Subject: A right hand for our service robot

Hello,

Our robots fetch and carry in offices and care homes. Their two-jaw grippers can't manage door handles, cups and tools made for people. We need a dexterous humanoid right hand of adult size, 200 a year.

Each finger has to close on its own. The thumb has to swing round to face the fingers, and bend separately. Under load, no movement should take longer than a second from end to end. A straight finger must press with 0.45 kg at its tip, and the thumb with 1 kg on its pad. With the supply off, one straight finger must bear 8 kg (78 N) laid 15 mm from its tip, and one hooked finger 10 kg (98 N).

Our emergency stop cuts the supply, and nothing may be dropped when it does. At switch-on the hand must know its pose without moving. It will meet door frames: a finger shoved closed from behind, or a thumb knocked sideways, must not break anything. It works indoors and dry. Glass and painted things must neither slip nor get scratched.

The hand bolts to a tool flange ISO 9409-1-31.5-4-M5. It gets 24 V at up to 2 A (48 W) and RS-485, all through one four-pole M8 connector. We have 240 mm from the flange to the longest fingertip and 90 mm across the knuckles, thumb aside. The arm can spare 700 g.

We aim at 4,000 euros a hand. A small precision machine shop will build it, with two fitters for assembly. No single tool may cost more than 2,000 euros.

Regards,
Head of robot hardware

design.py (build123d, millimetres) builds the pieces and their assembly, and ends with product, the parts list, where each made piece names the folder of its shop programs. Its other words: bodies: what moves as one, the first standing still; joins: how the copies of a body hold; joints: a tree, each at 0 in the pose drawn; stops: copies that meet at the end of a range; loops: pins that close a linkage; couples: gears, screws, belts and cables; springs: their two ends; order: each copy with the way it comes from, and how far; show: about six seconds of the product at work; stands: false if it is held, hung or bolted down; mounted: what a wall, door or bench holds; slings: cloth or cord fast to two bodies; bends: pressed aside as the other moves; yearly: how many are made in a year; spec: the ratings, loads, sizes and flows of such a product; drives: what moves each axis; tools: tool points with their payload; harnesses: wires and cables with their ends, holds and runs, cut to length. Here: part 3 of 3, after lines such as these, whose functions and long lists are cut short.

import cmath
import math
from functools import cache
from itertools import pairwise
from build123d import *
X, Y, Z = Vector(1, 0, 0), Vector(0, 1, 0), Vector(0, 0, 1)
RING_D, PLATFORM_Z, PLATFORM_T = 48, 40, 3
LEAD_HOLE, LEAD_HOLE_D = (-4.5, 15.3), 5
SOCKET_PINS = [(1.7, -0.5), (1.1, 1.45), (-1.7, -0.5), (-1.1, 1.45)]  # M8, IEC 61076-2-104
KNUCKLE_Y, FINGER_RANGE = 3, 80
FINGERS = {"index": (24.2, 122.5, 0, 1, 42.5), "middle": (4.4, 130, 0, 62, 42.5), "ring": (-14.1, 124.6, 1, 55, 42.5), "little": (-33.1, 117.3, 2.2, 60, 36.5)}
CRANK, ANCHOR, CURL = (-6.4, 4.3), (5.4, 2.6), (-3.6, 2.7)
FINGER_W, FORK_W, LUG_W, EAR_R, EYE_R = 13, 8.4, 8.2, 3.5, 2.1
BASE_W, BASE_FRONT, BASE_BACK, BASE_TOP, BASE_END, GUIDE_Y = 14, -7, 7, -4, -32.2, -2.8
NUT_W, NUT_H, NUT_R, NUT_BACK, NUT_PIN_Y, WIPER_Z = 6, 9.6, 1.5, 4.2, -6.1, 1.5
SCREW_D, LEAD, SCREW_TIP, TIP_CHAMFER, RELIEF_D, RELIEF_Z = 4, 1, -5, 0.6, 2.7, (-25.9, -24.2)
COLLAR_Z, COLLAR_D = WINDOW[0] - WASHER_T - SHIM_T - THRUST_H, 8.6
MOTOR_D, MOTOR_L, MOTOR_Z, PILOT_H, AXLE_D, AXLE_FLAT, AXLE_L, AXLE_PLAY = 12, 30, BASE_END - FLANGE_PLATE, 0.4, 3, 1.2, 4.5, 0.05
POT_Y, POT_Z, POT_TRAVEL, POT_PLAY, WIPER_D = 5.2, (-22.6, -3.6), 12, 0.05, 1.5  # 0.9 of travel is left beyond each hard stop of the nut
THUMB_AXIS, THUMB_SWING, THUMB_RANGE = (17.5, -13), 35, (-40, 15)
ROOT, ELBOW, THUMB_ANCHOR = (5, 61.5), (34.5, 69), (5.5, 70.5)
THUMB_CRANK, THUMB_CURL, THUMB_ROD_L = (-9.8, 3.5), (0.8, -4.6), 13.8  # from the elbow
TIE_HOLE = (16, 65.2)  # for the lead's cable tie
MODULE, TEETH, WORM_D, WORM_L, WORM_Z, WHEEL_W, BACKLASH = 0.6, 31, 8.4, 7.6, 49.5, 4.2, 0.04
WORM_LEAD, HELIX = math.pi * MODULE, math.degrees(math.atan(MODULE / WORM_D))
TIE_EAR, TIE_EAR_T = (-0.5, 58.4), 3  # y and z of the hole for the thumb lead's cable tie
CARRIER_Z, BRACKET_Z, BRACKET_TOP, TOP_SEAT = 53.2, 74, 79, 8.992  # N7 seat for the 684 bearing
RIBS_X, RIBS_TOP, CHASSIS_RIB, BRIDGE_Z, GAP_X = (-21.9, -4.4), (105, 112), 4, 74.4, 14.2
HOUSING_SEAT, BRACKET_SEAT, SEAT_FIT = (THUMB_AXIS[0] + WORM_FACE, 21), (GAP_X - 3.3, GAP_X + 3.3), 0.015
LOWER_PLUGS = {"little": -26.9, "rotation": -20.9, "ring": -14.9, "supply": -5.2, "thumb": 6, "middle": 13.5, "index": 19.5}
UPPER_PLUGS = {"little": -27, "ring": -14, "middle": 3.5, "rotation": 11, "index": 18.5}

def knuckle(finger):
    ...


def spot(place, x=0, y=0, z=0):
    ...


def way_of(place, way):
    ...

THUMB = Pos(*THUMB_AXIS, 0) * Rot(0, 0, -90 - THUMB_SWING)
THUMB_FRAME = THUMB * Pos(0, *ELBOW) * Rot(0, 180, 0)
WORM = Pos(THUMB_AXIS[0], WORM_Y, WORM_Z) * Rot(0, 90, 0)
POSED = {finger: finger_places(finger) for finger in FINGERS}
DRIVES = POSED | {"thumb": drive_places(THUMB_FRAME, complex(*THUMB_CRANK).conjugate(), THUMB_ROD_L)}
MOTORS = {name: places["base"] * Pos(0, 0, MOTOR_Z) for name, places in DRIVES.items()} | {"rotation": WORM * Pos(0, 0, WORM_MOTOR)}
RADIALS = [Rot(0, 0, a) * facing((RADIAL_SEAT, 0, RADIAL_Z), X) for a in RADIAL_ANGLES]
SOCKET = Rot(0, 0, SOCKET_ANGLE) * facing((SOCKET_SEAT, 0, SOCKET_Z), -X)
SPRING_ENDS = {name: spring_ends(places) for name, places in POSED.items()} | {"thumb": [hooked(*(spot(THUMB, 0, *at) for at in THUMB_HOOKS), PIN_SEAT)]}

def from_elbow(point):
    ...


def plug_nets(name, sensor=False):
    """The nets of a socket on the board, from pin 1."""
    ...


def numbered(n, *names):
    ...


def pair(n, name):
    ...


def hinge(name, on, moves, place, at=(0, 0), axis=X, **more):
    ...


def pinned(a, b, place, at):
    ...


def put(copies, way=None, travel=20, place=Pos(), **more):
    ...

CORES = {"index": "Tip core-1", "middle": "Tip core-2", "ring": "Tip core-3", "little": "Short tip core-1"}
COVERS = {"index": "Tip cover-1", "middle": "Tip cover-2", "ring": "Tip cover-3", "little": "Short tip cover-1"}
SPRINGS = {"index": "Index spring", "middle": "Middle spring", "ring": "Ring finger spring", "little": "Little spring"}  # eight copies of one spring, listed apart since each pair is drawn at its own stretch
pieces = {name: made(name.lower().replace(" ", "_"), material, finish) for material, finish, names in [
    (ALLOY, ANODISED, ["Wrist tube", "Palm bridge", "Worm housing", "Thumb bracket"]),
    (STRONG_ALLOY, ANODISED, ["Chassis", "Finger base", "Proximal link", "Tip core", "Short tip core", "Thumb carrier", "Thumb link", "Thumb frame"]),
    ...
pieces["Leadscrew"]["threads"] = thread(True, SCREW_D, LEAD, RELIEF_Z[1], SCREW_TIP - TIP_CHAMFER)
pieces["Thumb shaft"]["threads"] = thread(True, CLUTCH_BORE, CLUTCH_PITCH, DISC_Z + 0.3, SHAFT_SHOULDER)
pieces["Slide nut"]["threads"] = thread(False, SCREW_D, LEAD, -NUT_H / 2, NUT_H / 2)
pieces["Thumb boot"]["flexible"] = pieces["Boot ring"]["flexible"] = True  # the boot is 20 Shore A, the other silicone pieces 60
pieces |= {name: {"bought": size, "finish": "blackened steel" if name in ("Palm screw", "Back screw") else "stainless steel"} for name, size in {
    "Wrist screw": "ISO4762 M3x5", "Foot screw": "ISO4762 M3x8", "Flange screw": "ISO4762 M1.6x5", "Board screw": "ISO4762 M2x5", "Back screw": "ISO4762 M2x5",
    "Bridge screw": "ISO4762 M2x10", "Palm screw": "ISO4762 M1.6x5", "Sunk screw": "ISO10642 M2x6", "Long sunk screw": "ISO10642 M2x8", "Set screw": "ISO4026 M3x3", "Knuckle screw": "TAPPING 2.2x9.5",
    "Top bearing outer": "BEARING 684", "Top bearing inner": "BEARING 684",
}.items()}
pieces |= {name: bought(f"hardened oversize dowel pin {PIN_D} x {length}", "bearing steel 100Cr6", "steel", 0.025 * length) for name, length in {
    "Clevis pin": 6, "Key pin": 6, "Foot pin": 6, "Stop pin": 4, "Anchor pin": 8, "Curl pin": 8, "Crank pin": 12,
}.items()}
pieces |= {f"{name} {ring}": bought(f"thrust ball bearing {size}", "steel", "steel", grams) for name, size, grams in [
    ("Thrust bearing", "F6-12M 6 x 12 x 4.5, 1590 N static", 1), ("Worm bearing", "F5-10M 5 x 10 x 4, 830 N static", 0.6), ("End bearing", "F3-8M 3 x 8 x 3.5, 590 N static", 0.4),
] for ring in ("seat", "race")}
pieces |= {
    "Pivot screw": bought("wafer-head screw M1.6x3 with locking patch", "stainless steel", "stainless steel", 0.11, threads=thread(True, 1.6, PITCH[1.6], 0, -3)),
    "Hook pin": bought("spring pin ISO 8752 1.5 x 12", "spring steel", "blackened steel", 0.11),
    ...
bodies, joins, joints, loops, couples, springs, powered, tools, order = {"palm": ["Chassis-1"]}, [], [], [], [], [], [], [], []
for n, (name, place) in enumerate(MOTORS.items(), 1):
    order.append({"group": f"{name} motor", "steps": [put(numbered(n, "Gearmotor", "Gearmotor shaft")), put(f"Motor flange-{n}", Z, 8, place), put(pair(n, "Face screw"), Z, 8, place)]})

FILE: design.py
# A motor gives 3.8 mN m an ampere over its 0.025 A idle current, through a head of 80%: 37 mN m at the rated 0.37 A, with 0.8 W in the winding.
# A grip is squeezed at the driver's limit for under a second and then held without current. Speeds are listed at rated load; idle they are a fifth higher.
for n, (name, places) in enumerate(DRIVES.items(), 1):
    seat = places["base"]
    on, housing, link = ("thumb", "Thumb frame-1", "Thumb rod-1") if name == "thumb" else ("palm", f"Finger base-{n}", f"Drive rod-{n}")
    bodies[f"{name} leadscrew"] = numbered(n, "Leadscrew", "Thrust bearing race", "Gearmotor shaft")
    bodies[f"{name} nut"] = numbered(n, "Slide nut", "Clevis pin", "Potentiometer wiper")
    bodies[f"{name} rod"] = [link]
    joins += [[*numbered(n, a, b), "press"] for a, b in (("Thrust bearing race", "Leadscrew"), ("Clevis pin", "Slide nut"))]
    joins += [[f"Slide potentiometer-{n}", housing, "glue"]]
    joints += [hinge(f"{name} screw", on, f"{name} leadscrew", seat, (0, COLLAR_Z), Z), hinge(f"{name} stroke", on, f"{name} nut", places["nut"], axis=Z) | {"type": "slide"}]
    loops.append(pinned(f"{name} rod", f"{name} nut", places["nut"], (NUT_PIN_Y, 0)))  # a finger's spring keeps the pin at the end of its rod's slot
    couples.append({"follows": f"{name} screw", "drive": f"{name} stroke", "ratio": -360 / LEAD, "between": numbered(n, "Leadscrew", "Slide nut")})
    order += [
        {"group": f"{name} slider", "steps": [put(f"Slide nut-{n}"), put(link, -Y, 10, seat), put(f"Clevis pin-{n}", X, 10, seat)]},
        {"group": f"{name} spindle", "steps": [put(f"Leadscrew-{n}"), put(numbered(n, "Thrust bearing race", "Thrust bearing seat"), Z, 27, seat),
                                               put(f"Shim-{n}", Z, 25, seat), put(f"Thrust washer-{n}", Z, 25, seat), put(f"@{name} slider", Z, 25, seat)]},
        {"group": f"{name} drive", "steps": [put(housing), put(f"@{name} spindle", -Z, 42, seat), put(f"@{name} motor", -Z, 10, seat), put(pair(n, "Flange screw"), -Z, 38, seat),
                                             put(numbered(n, "Slide potentiometer", "Potentiometer wiper"), Y, 10, seat)]},
    ]

for n, (name, places) in enumerate(POSED.items(), 1):
    seat, link, tip, flexion, coils = places["base"], places["proximal"], places["tip"], FINGERS[name][3], pair(1, SPRINGS[name])
    bodies[f"{name} proximal"] = numbered(n, "Proximal link", "Finger back", "Crank pin", "Hook pin", "Pivot pin", "Pivot screw") + numbered(n + 4, "Pivot pin", "Pivot screw") + coils
    bodies[f"{name} tip"] = [CORES[name], f"Curl pin-{n}", COVERS[name]]
    bodies[f"{name} coupler"] = numbered(n, "Coupling link", "Eye pin")
    joins += [[*numbered(n, a, b), "press"] for a, b in (("Anchor pin", "Finger base"), ("Crank pin", "Proximal link"), ("Hook pin", "Proximal link"), ("Eye pin", "Coupling link"))]
    joins += [[*numbered(n, "Finger back", "Proximal link"), "glue"], [f"Curl pin-{n}", CORES[name], "press"], [COVERS[name], CORES[name], "snap"]]
    joints += [
        hinge(f"{name} knuckle", "palm", f"{name} proximal", seat, range=[-flexion, FINGER_RANGE - flexion]),
        hinge(f"{name} middle joint", f"{name} proximal", f"{name} tip", tip),
        hinge(f"{name} anchor", "palm", f"{name} coupler", seat, ANCHOR),
        hinge(f"{name} crank", f"{name} proximal", f"{name} rod", link, CRANK),
    ]
    loops.append(pinned(f"{name} coupler", f"{name} tip", tip, CURL))
    springs += [{"copy": coil, "from": [f"{name} coupler", a], "to": [f"{name} proximal", b]} for coil, (a, b) in zip(coils, SPRING_ENDS[name])]
    powered.append({"joint": f"{name} knuckle", "by": numbered(n, "Gearmotor", "Gearmotor shaft"), "rated": 0.52, "peak": 0.96, "speed": 95, "brake": False})  # up to 68 degrees; a sixth less in the tight fist
    tools.append({"on": COVERS[name], "at": spot(tip, 0, -10, FINGERS[name][4] - 6), "payload_kg": 0.45})
    order.append({"group": f"{name} pinned link", "steps": [put(f"Coupling link-{n}"), put(f"Eye pin-{n}", X, 10, seat)]})
    order.append({"group": f"{name} finger", "steps": [
        put(f"@{name} drive"), put(f"@{name} pinned link", Y, 20, link), put(f"Anchor pin-{n}", X, 15, seat), put(CORES[name], Z, 20, tip), put(f"Curl pin-{n}", X, 15, seat),
        put(f"Proximal link-{n}", path=[way_of(seat, -6 * Y), way_of(link, -45 * Y)]), put(f"Pivot pin-{n}", -X, 15, seat), put(f"Pivot screw-{n}", X, 6, seat), put(numbered(n, "Crank pin", "Hook pin"), X, 15, seat),
        *(put(coil, Y, 10, link) for coil in coils), put(f"Pivot pin-{n + 4}", -X, 15, seat), put(f"Pivot screw-{n + 4}", X, 6, seat),
        put(f"Finger back-{n}", Y, 10, link), put(COVERS[name], Z, 50, tip),
    ]})

bodies |= {
    "worm": ["Worm-1", "Worm bearing race-1", "End bearing race-1", "Gearmotor shaft-6"],
    "thumb carrier": [*numbered(1, "Thumb carrier", "Thumb shaft", "Worm wheel", "Clutch washer", "Disc spring", "Clutch nut", "Top bearing inner", "Potentiometer rotor"), *pair(1, "Set screw"), "Small shim-2", "Anchor pin-5", "Anchor pin-7"],
    "thumb link": ["Thumb link-1", "Crank pin-5", "Hook pin-5", "Thumb spring-1", *pair(5, "Pivot pin"), *pair(5, "Pivot screw")],
    "thumb coupler": ["Thumb coupler-1"],
    "thumb": [*numbered(1, "Thumb frame", "Thumb cover", "Thumb pad"), *numbered(5, "Gearmotor", "Motor flange", "Thrust bearing seat", "Shim", "Thrust washer", "Slide potentiometer"),
              *pair(5, "Face screw"), *pair(5, "Flange screw"), "Anchor pin-6", *pair(1, "Sunk screw"), *pair(2, "Sunk screw")],
}
joins += [[a, b, "press"] for a, b in [
    ("Anchor pin-5", "Thumb carrier-1"), ("Anchor pin-7", "Thumb carrier-1"), ("Anchor pin-6", "Thumb frame-1"), ("Crank pin-5", "Thumb link-1"), ("Hook pin-5", "Thumb link-1"),
    ("Bush-1", "Worm housing-1"), ("Bush-2", "Worm housing-1"), ("Stop pin-1", "Worm housing-1"), ("Top bearing outer-1", "Thumb bracket-1"),
    ("Foot pin-1", "Chassis-1"), ("Foot pin-2", "Chassis-1"), ("Key pin-1", "Wrist coupling-1"),
]]
# Machine screws, set screws and the clutch nut go in with medium threadlocker, for which no join is listed
joins += [["Rotary potentiometer-1", "Thumb bracket-1", "glue"]]
# Both pads are bonded over their whole seat with RTV silicone adhesive, on primed nylon that is masked from the paint.
joins += [[*numbered(1, a, b), "glue"] for a, b in [("Thumb pad", "Thumb cover"), ("Palm pad", "Palm shell")]]
joins += [[*numbered(1, a, b), "snap"] for a, b in [("Thumb boot", "Palm shell"), ("Thumb boot", "Thumb cover"), ("Boot ring", "Thumb boot")]]
springs += [{"copy": "Thumb spring-1", "from": ["thumb carrier", a], "to": ["thumb link", b]} for a, b in SPRING_ENDS["thumb"]]
joints[:0] = [
    hinge("thumb rotation", "palm", "thumb carrier", THUMB, (0, ROOT[1]), -Z, range=[-THUMB_SWING, 90 - THUMB_SWING]),
    hinge("thumb root", "thumb carrier", "thumb link", THUMB, ROOT),
    hinge("thumb flexion", "thumb link", "thumb", THUMB, ELBOW, range=THUMB_RANGE),
    hinge("thumb anchor", "thumb carrier", "thumb coupler", THUMB, THUMB_ANCHOR),
    hinge("thumb crank", "thumb link", "thumb rod", THUMB, from_elbow(THUMB_CRANK)),
    hinge("worm", "palm", "worm", WORM, axis=Z),
]
loops.append(pinned("thumb coupler", "thumb", THUMB, from_elbow(THUMB_CURL)))
couples.append({"follows": "worm", "drive": "thumb rotation", "ratio": -TEETH, "between": ["Worm-1", "Worm wheel-1"]})
# The worm's lead angle of 4.1 degrees locks it. Its motor is limited to 0.29 A, under its rating: 31:1 at 39% gives 0.34 N m, and 37 N at the teeth.
# The clutch nut is set so that the wheel slips at 0.85 N m, 91 N at the teeth; the potentiometer reads the shaft, so a slip loses no position.
powered += [
    {"joint": "thumb flexion", "by": numbered(5, "Gearmotor", "Gearmotor shaft"), "rated": 0.7, "peak": 1.1, "speed": 65, "brake": False},  # spread wide, where its crank is shortest
    {"joint": "thumb rotation", "by": numbered(6, "Gearmotor", "Gearmotor shaft"), "rated": 0.34, "peak": 0.34, "speed": 140, "brake": False},
]
tools.append({"on": "Thumb pad-1", "at": spot(THUMB, 0, 23.3, 131), "payload_kg": 1})

order += [
    {"group": "worm shaft", "steps": [put("Worm-1"), put(numbered(1, "Worm bearing race", "Worm bearing seat"), -X, 8)]},
    {"group": "wheel shaft", "steps": [put("Thumb shaft-1"), *(put(copy, Z, 36) for copy in (*numbered(1, "Worm wheel", "Clutch washer", "Disc spring", "Clutch nut"), "Small shim-2"))]},
    {"group": "thumb linkage", "steps": [
        put("Thumb carrier-1"), put("Anchor pin-7", X, 12, THUMB), put("Thumb link-1", Y, 15, THUMB), put("Pivot pin-9", -X, 15, THUMB), put("Pivot screw-9", X, 6, THUMB), put("Thumb coupler-1", Z), put("Anchor pin-5", X, 12, THUMB),
        put("@thumb drive", Z), put("Pivot pin-10", -X, 15, THUMB), put("Pivot screw-10", X, 6, THUMB), put(["Anchor pin-6", "Crank pin-5", "Hook pin-5"], X, 15, THUMB), put("Thumb spring-1", -Z, 10),
    ]},
    {"group": "upper bearing", "steps": [put("Thumb bracket-1"), put(numbered(1, "Top bearing inner", "Top bearing outer"), -Z, 8)]},
    {"group": "thumb unit", "steps": [
        put("Worm housing-1"), put("Bush-1", -X, 25), put(["Bush-2", "Stop pin-1"], Z), put("Small shim-1", -X, 25), put(numbered(1, "End bearing race", "End bearing seat"), -X, 25), put("@wheel shaft", Z),
        put("@worm shaft", -X, 25, lead=WORM_LEAD, at=WORM.position), put("@rotation motor", -X, 10), put(pair(6, "Flange screw"), -X, 38),
        put("@thumb linkage", Z, 32), put(["Set screw-1", "Set screw-2"], -Y, 4, THUMB), put("@upper bearing", Z, 15), put(numbered(1, "Rotary potentiometer", "Potentiometer rotor"), Z, 6),
    ]},
    {"group": "padded palm", "steps": [put("Palm shell-1"), put("Palm pad-1", -Y, 14)]},
    {"group": "padded thumb", "steps": [put("Thumb cover-1"), put("Thumb pad-1", -Y, 18, THUMB)]},
    put("Chassis-1"), put(pair(1, "Foot pin"), -Z, 8), put("@thumb unit", -Y, 30), put(["Long sunk screw-9", *(f"Sunk screw-{n}" for n in (5, 6, 7))], Y, 10),
    *[step for n, name in enumerate(FINGERS, 1) for step in (put(f"@{name} finger", Z, 75, knuckle(name)), put(pair(n, "Long sunk screw"), Y, 10))],
    put("Palm bridge-1", -Y, 30), put(["Bridge screw-1", "Bridge screw-2"], -Y, 30),
    put("Wrist coupling-1", -Z), put([f"Foot screw-{n}" for n in (1, 2, 3, 4)], -Z, 30), put(["Socket-1", "Key pin-1"], -Z, 10, SOCKET),
    put("Control board-1", Y), put(["Board screw-1", "Board screw-2"], Y),
    put("Knuckle cover-1", path=[[0, -18, 0], [0, 0, -20], [-90, 0, 0]]), put("Knuckle screw-1", Y),
    put("@padded palm", path=[[0, -21, 0], [-90, 0, 0]]), put(["Palm screw-1", "Palm screw-2"], -Y),
    put("@padded thumb", Z, 65), put(pair(1, "Sunk screw"), -X, 8, THUMB), put(pair(2, "Sunk screw"), X, 8, THUMB),
    put("Thumb boot-1", Z, 110), put("Boot ring-1", in_place="opened"),  # the ring comes pinched inside the boot, and is seated through the open back
    put("Back shell-1", Y, 45), put([f"Back screw-{n}" for n in (1, 2, 3, 4)], Y),
    put("Wrist tube-1", -Z, 35), *[put(f"Wrist screw-{n}", Z, 8, seat) for n, seat in enumerate(RADIALS, 1)],
]

# Rails: 24 V 2 A from the robot (1.3 A with all six motors at rated load, 2 A with all at their limits) through the M8 socket, a locking 3 A plug and a 3 A fuse;
# 12 V 5 A from U1 for the six drivers U5 to U10: 2.1 A rated, and 3.5 A with all at their limits, which resistors fix; D4 clamps what braking motors return;
# 3.3 V from U2 for processor, RS-485, beeper and the six potentiometers. Each motor and potentiometer has the lead of its name.
# The robot's stop button cuts the 24 V, and screws and worm keep the grip.
LIMITS = dict.fromkeys(FINGERS, 0.67) | {"thumb": 0.56, "rotation": 0.293}  # amperes
SOCKETS = {key: {"board": "Control board-1", "ref": f"J{n}", "keyed": "by a numbered label"} for n, key in enumerate([*LOWER_PLUGS, *(f"{name} sensor" for name in UPPER_PLUGS)], 1)}
COLOURS = {"M1": "red", "M2": "blue", "+3V3": "orange", "POS": "yellow", "GND": "black"}
# The M8 socket from pin 1, in the order and colours of IEC 61076-2-104: net, wire and amps
INLET = [("+24V", "AWG24 PTFE brown", 2), ("RS485_A", "AWG28 PTFE white", 0.06), ("GND", "AWG24 PTFE blue", 2), ("RS485_B", "AWG28 PTFE black", 0.06)]


def wires(nets, end, size, amps, first=1):
    return [[net, f"board.{first + k}", f"{end}.{k + 1}", f"{size} {COLOURS[net.split('_')[-1]]}", amps] for k, net in enumerate(nets)]


def lead(copy, place, at, out, row=X, pitch=1):
    return {"on": copy, "by": "lead", "at": spot(place, *at), "out": way_of(place, out), "row": way_of(place, row), "pitch": pitch}


def harness(name, ends, runs, cores, **more):
    return {"name": f"{name.capitalize()} lead", "after": "Board screw-1", "ends": {"board": SOCKETS[name], **ends}, "runs": runs, "wires": cores, **more}


# Free length and way of each motor's lead, from the board
MOTOR_WAYS = {
    "index": [26, (22.5, 15, 50.5), (27.3, 11.5, 51), (26.5, 7, 56.3)],
    "middle": [35, (10, 16.2, 50.3), (5, 16, 50.6), (2.6, 12, 52.5), (1, 7.6, 58)],
    "ring": [21, (-14.5, 13, 51.3), (-13.6, 8.5, 54), (-13.2, 5.5, 57)],
    "little": [18, (-27.4, 13, 51.3), (-29.6, 7, 50.8)],
    "rotation": [24, (-23, 15, 50), (-26.2, 11, 48.7), (-27.6, 4, 48.7)],
}
harnesses = []
for n, name in enumerate(MOTORS, 1):
    if name in MOTOR_WAYS:
        harnesses.append(harness(name, {"motor": lead(f"Gearmotor-{n}", MOTORS[name], (0, 0, -MOTOR_L), -Z)}, [["board", *MOTOR_WAYS[name], "motor"]], wires(plug_nets(name), "motor", "AWG30 silicone", LIMITS[name])))
for n, (name, length) in enumerate(zip(FINGERS, (20, 26, 20, 17)), 1):
    way = [length, spot(knuckle(name), 0, 10.4, -23.5), spot(knuckle(name), 0, 8, -18)]
    harnesses.append(harness(f"{name} sensor", {"pot": lead(f"Slide potentiometer-{n}", knuckle(name), (0, BASE_BACK + 0.4, -13.5), -Z)}, [["board", *way, "pot"]], wires(plug_nets(name, True), "pot", "AWG32 flex", 0.001)))
harnesses += [
    harness("rotation sensor", {"pot": lead("Rotary potentiometer-1", Pos(*THUMB_AXIS, BRACKET_TOP), (-3.3, 6, 1.2), Y)},
            [{"via": ["board", 36, (13, 15.6, 95), (GAP_X, 11, 95), (GAP_X, 5, 91), (GAP_X, 0, 83), "pot"], "cover": "sleeve"}], wires(plug_nets("rotation", True), "pot", "AWG32 flex", 0.001)),
    harness("supply", {"board": SOCKETS["supply"] | {"fitted_in_place": True, "amps": 3, "mm2": 0.22},  # Molex Pico-Lock 1.5 with 504052 contacts for AWG 24 to 28
                       "socket": {"on": "Socket-1", "by": "lead", "at": spot(SOCKET, z=5), "out": way_of(SOCKET, Z), "pins": {str(k): spot(SOCKET, *at, 5) for k, at in enumerate(SOCKET_PINS, 1)}}},
            [{"via": ["board", 55, (*LEAD_HOLE, PLATFORM_Z + 1), (*LEAD_HOLE, PLATFORM_Z - 5), (-7, 9, 28), (-2, 4, 28.5), "socket"], "cover": "twisted"}],
            [[net, f"board.{plug_nets('supply').index(net) + 1}", f"socket.{k}", wire, amps] for k, (net, wire, amps) in enumerate(INLET, 1)]),
    # The thumb's lead is sleeved, and held on the palm, on the link and on the frame
    harness("thumb", {"motor": lead("Gearmotor-5", MOTORS["thumb"], (0, 0, -MOTOR_L), -Z, Y), "pot": lead("Slide potentiometer-5", THUMB_FRAME, (0, BASE_BACK + 0.4, POT_Z[0] + 3), -Z)},
            [{"via": ["board", 34, (4.6, 16, 51.2), (0.8, 13, 52.8), (1, 10, 58.5), (6, 7.5, 62.7), "palm"], "cover": "sleeve"},
             {"via": ["palm", 46, (6, -12, 64), (6, -23, 66), spot(THUMB, 10, 9, 68), "link"], "cover": "sleeve"},
             {"via": ["link", 29, spot(THUMB, 8.7, 30, 71), "frame"], "cover": "sleeve"},
             ["frame", 65, *(spot(THUMB, *at) for at in ((7.9, 32.4, 91), (7.9, 33.2, 100), (7, 33.5, 128), (3.5, 33.5, 136.2))), "motor"],
             ["frame", 60, *(spot(THUMB, *at) for at in ((7.9, 33.4, 91), (7.9, 36, 100), (7.3, 38, 107), (4.3, 41.5, 109), (0.5, 42.5, 104))), "pot"]],
            wires(plug_nets("thumb")[:2], "motor", "AWG30 flex", LIMITS["thumb"]) + wires(plug_nets("thumb", True), "pot", "AWG32 flex", 0.001, first=3),
            holds={"palm": {"tie": "Worm housing-1", "at": (HOUSING_SEAT[0] + TIE_EAR_T / 2, TIE_EAR[0], TIE_EAR[1] + 4.3), "along": -Y},
                   "link": {"tie": "Thumb link-1", "at": spot(THUMB, FINGER_W / 2 + 1.3, TIE_HOLE[0], TIE_HOLE[1] + 3.2), "along": way_of(THUMB, Y)},
                   "frame": {"by": "glue", "on": "Thumb frame-1", "at": spot(THUMB, BASE_W / 2 + 1.3, ELBOW[0] - 1.5, 80.5), "along": Z}}),  # the boot leaves no room for a tie's head
]

OPEN = {f"{name} knuckle": -finger[3] for name, finger in FINGERS.items()}

product = {
    "name": "Dexterous robot hand",
    "yearly": 200,
    "pieces": pieces,
    "bodies": bodies,
    "joins": joins,
    "joints": joints,
    "stops": [{"joint": "thumb rotation", "at": at, "between": ["Thumb shaft-1", "Stop pin-1"]} for at in (-THUMB_SWING, 90 - THUMB_SWING)],
    "loops": loops,
    "couples": couples,
    "springs": springs,
    "slings": [["Thumb boot-1", "palm", "thumb"]],
    "bends": [["Thumb boot-1", copy] for copy in (*bodies["thumb link"], "Thumb coupler-1", "Thumb rod-1", *numbered(5, "Slide nut", "Clevis pin"))],  # the boot swings with the thumb and only lies on these
    "harnesses": harnesses,
    "drives": powered,
    "tools": tools,
    "order": order,
    "show": [
        {"move": OPEN | {"thumb flexion": -35, "thumb rotation": -25}, "seconds": 1.2},
        {"move": {"thumb rotation": 48}, "seconds": 0.8},
        {"move": {"index knuckle": 34.2, "thumb flexion": -7}, "seconds": 0.9},
        {"move": OPEN | {"thumb flexion": -30, "thumb rotation": -5}, "seconds": 0.9},
        {"move": {joint: value + 72 for joint, value in OPEN.items()} | {"thumb flexion": 3}, "seconds": 1.2},
        {"move": {joint: 0 for joint in (*OPEN, "thumb flexion", "thumb rotation")}, "seconds": 1},
    ],
    "stands": False,
    "mounted": ["Wrist tube-1"],
    "spec": {"grams": 545, "volts": 24, "watts": 48, "loads": [
        {"on": "Tip core-1", "newtons": 78, "way": Y, "at": spot(POSED["index"]["tip"], 0, -4, 28)},
        {"on": "Tip core-2", "newtons": 98, "way": Z, "at": spot(POSED["middle"]["tip"], 0, -5, 10)},
    ]},
}
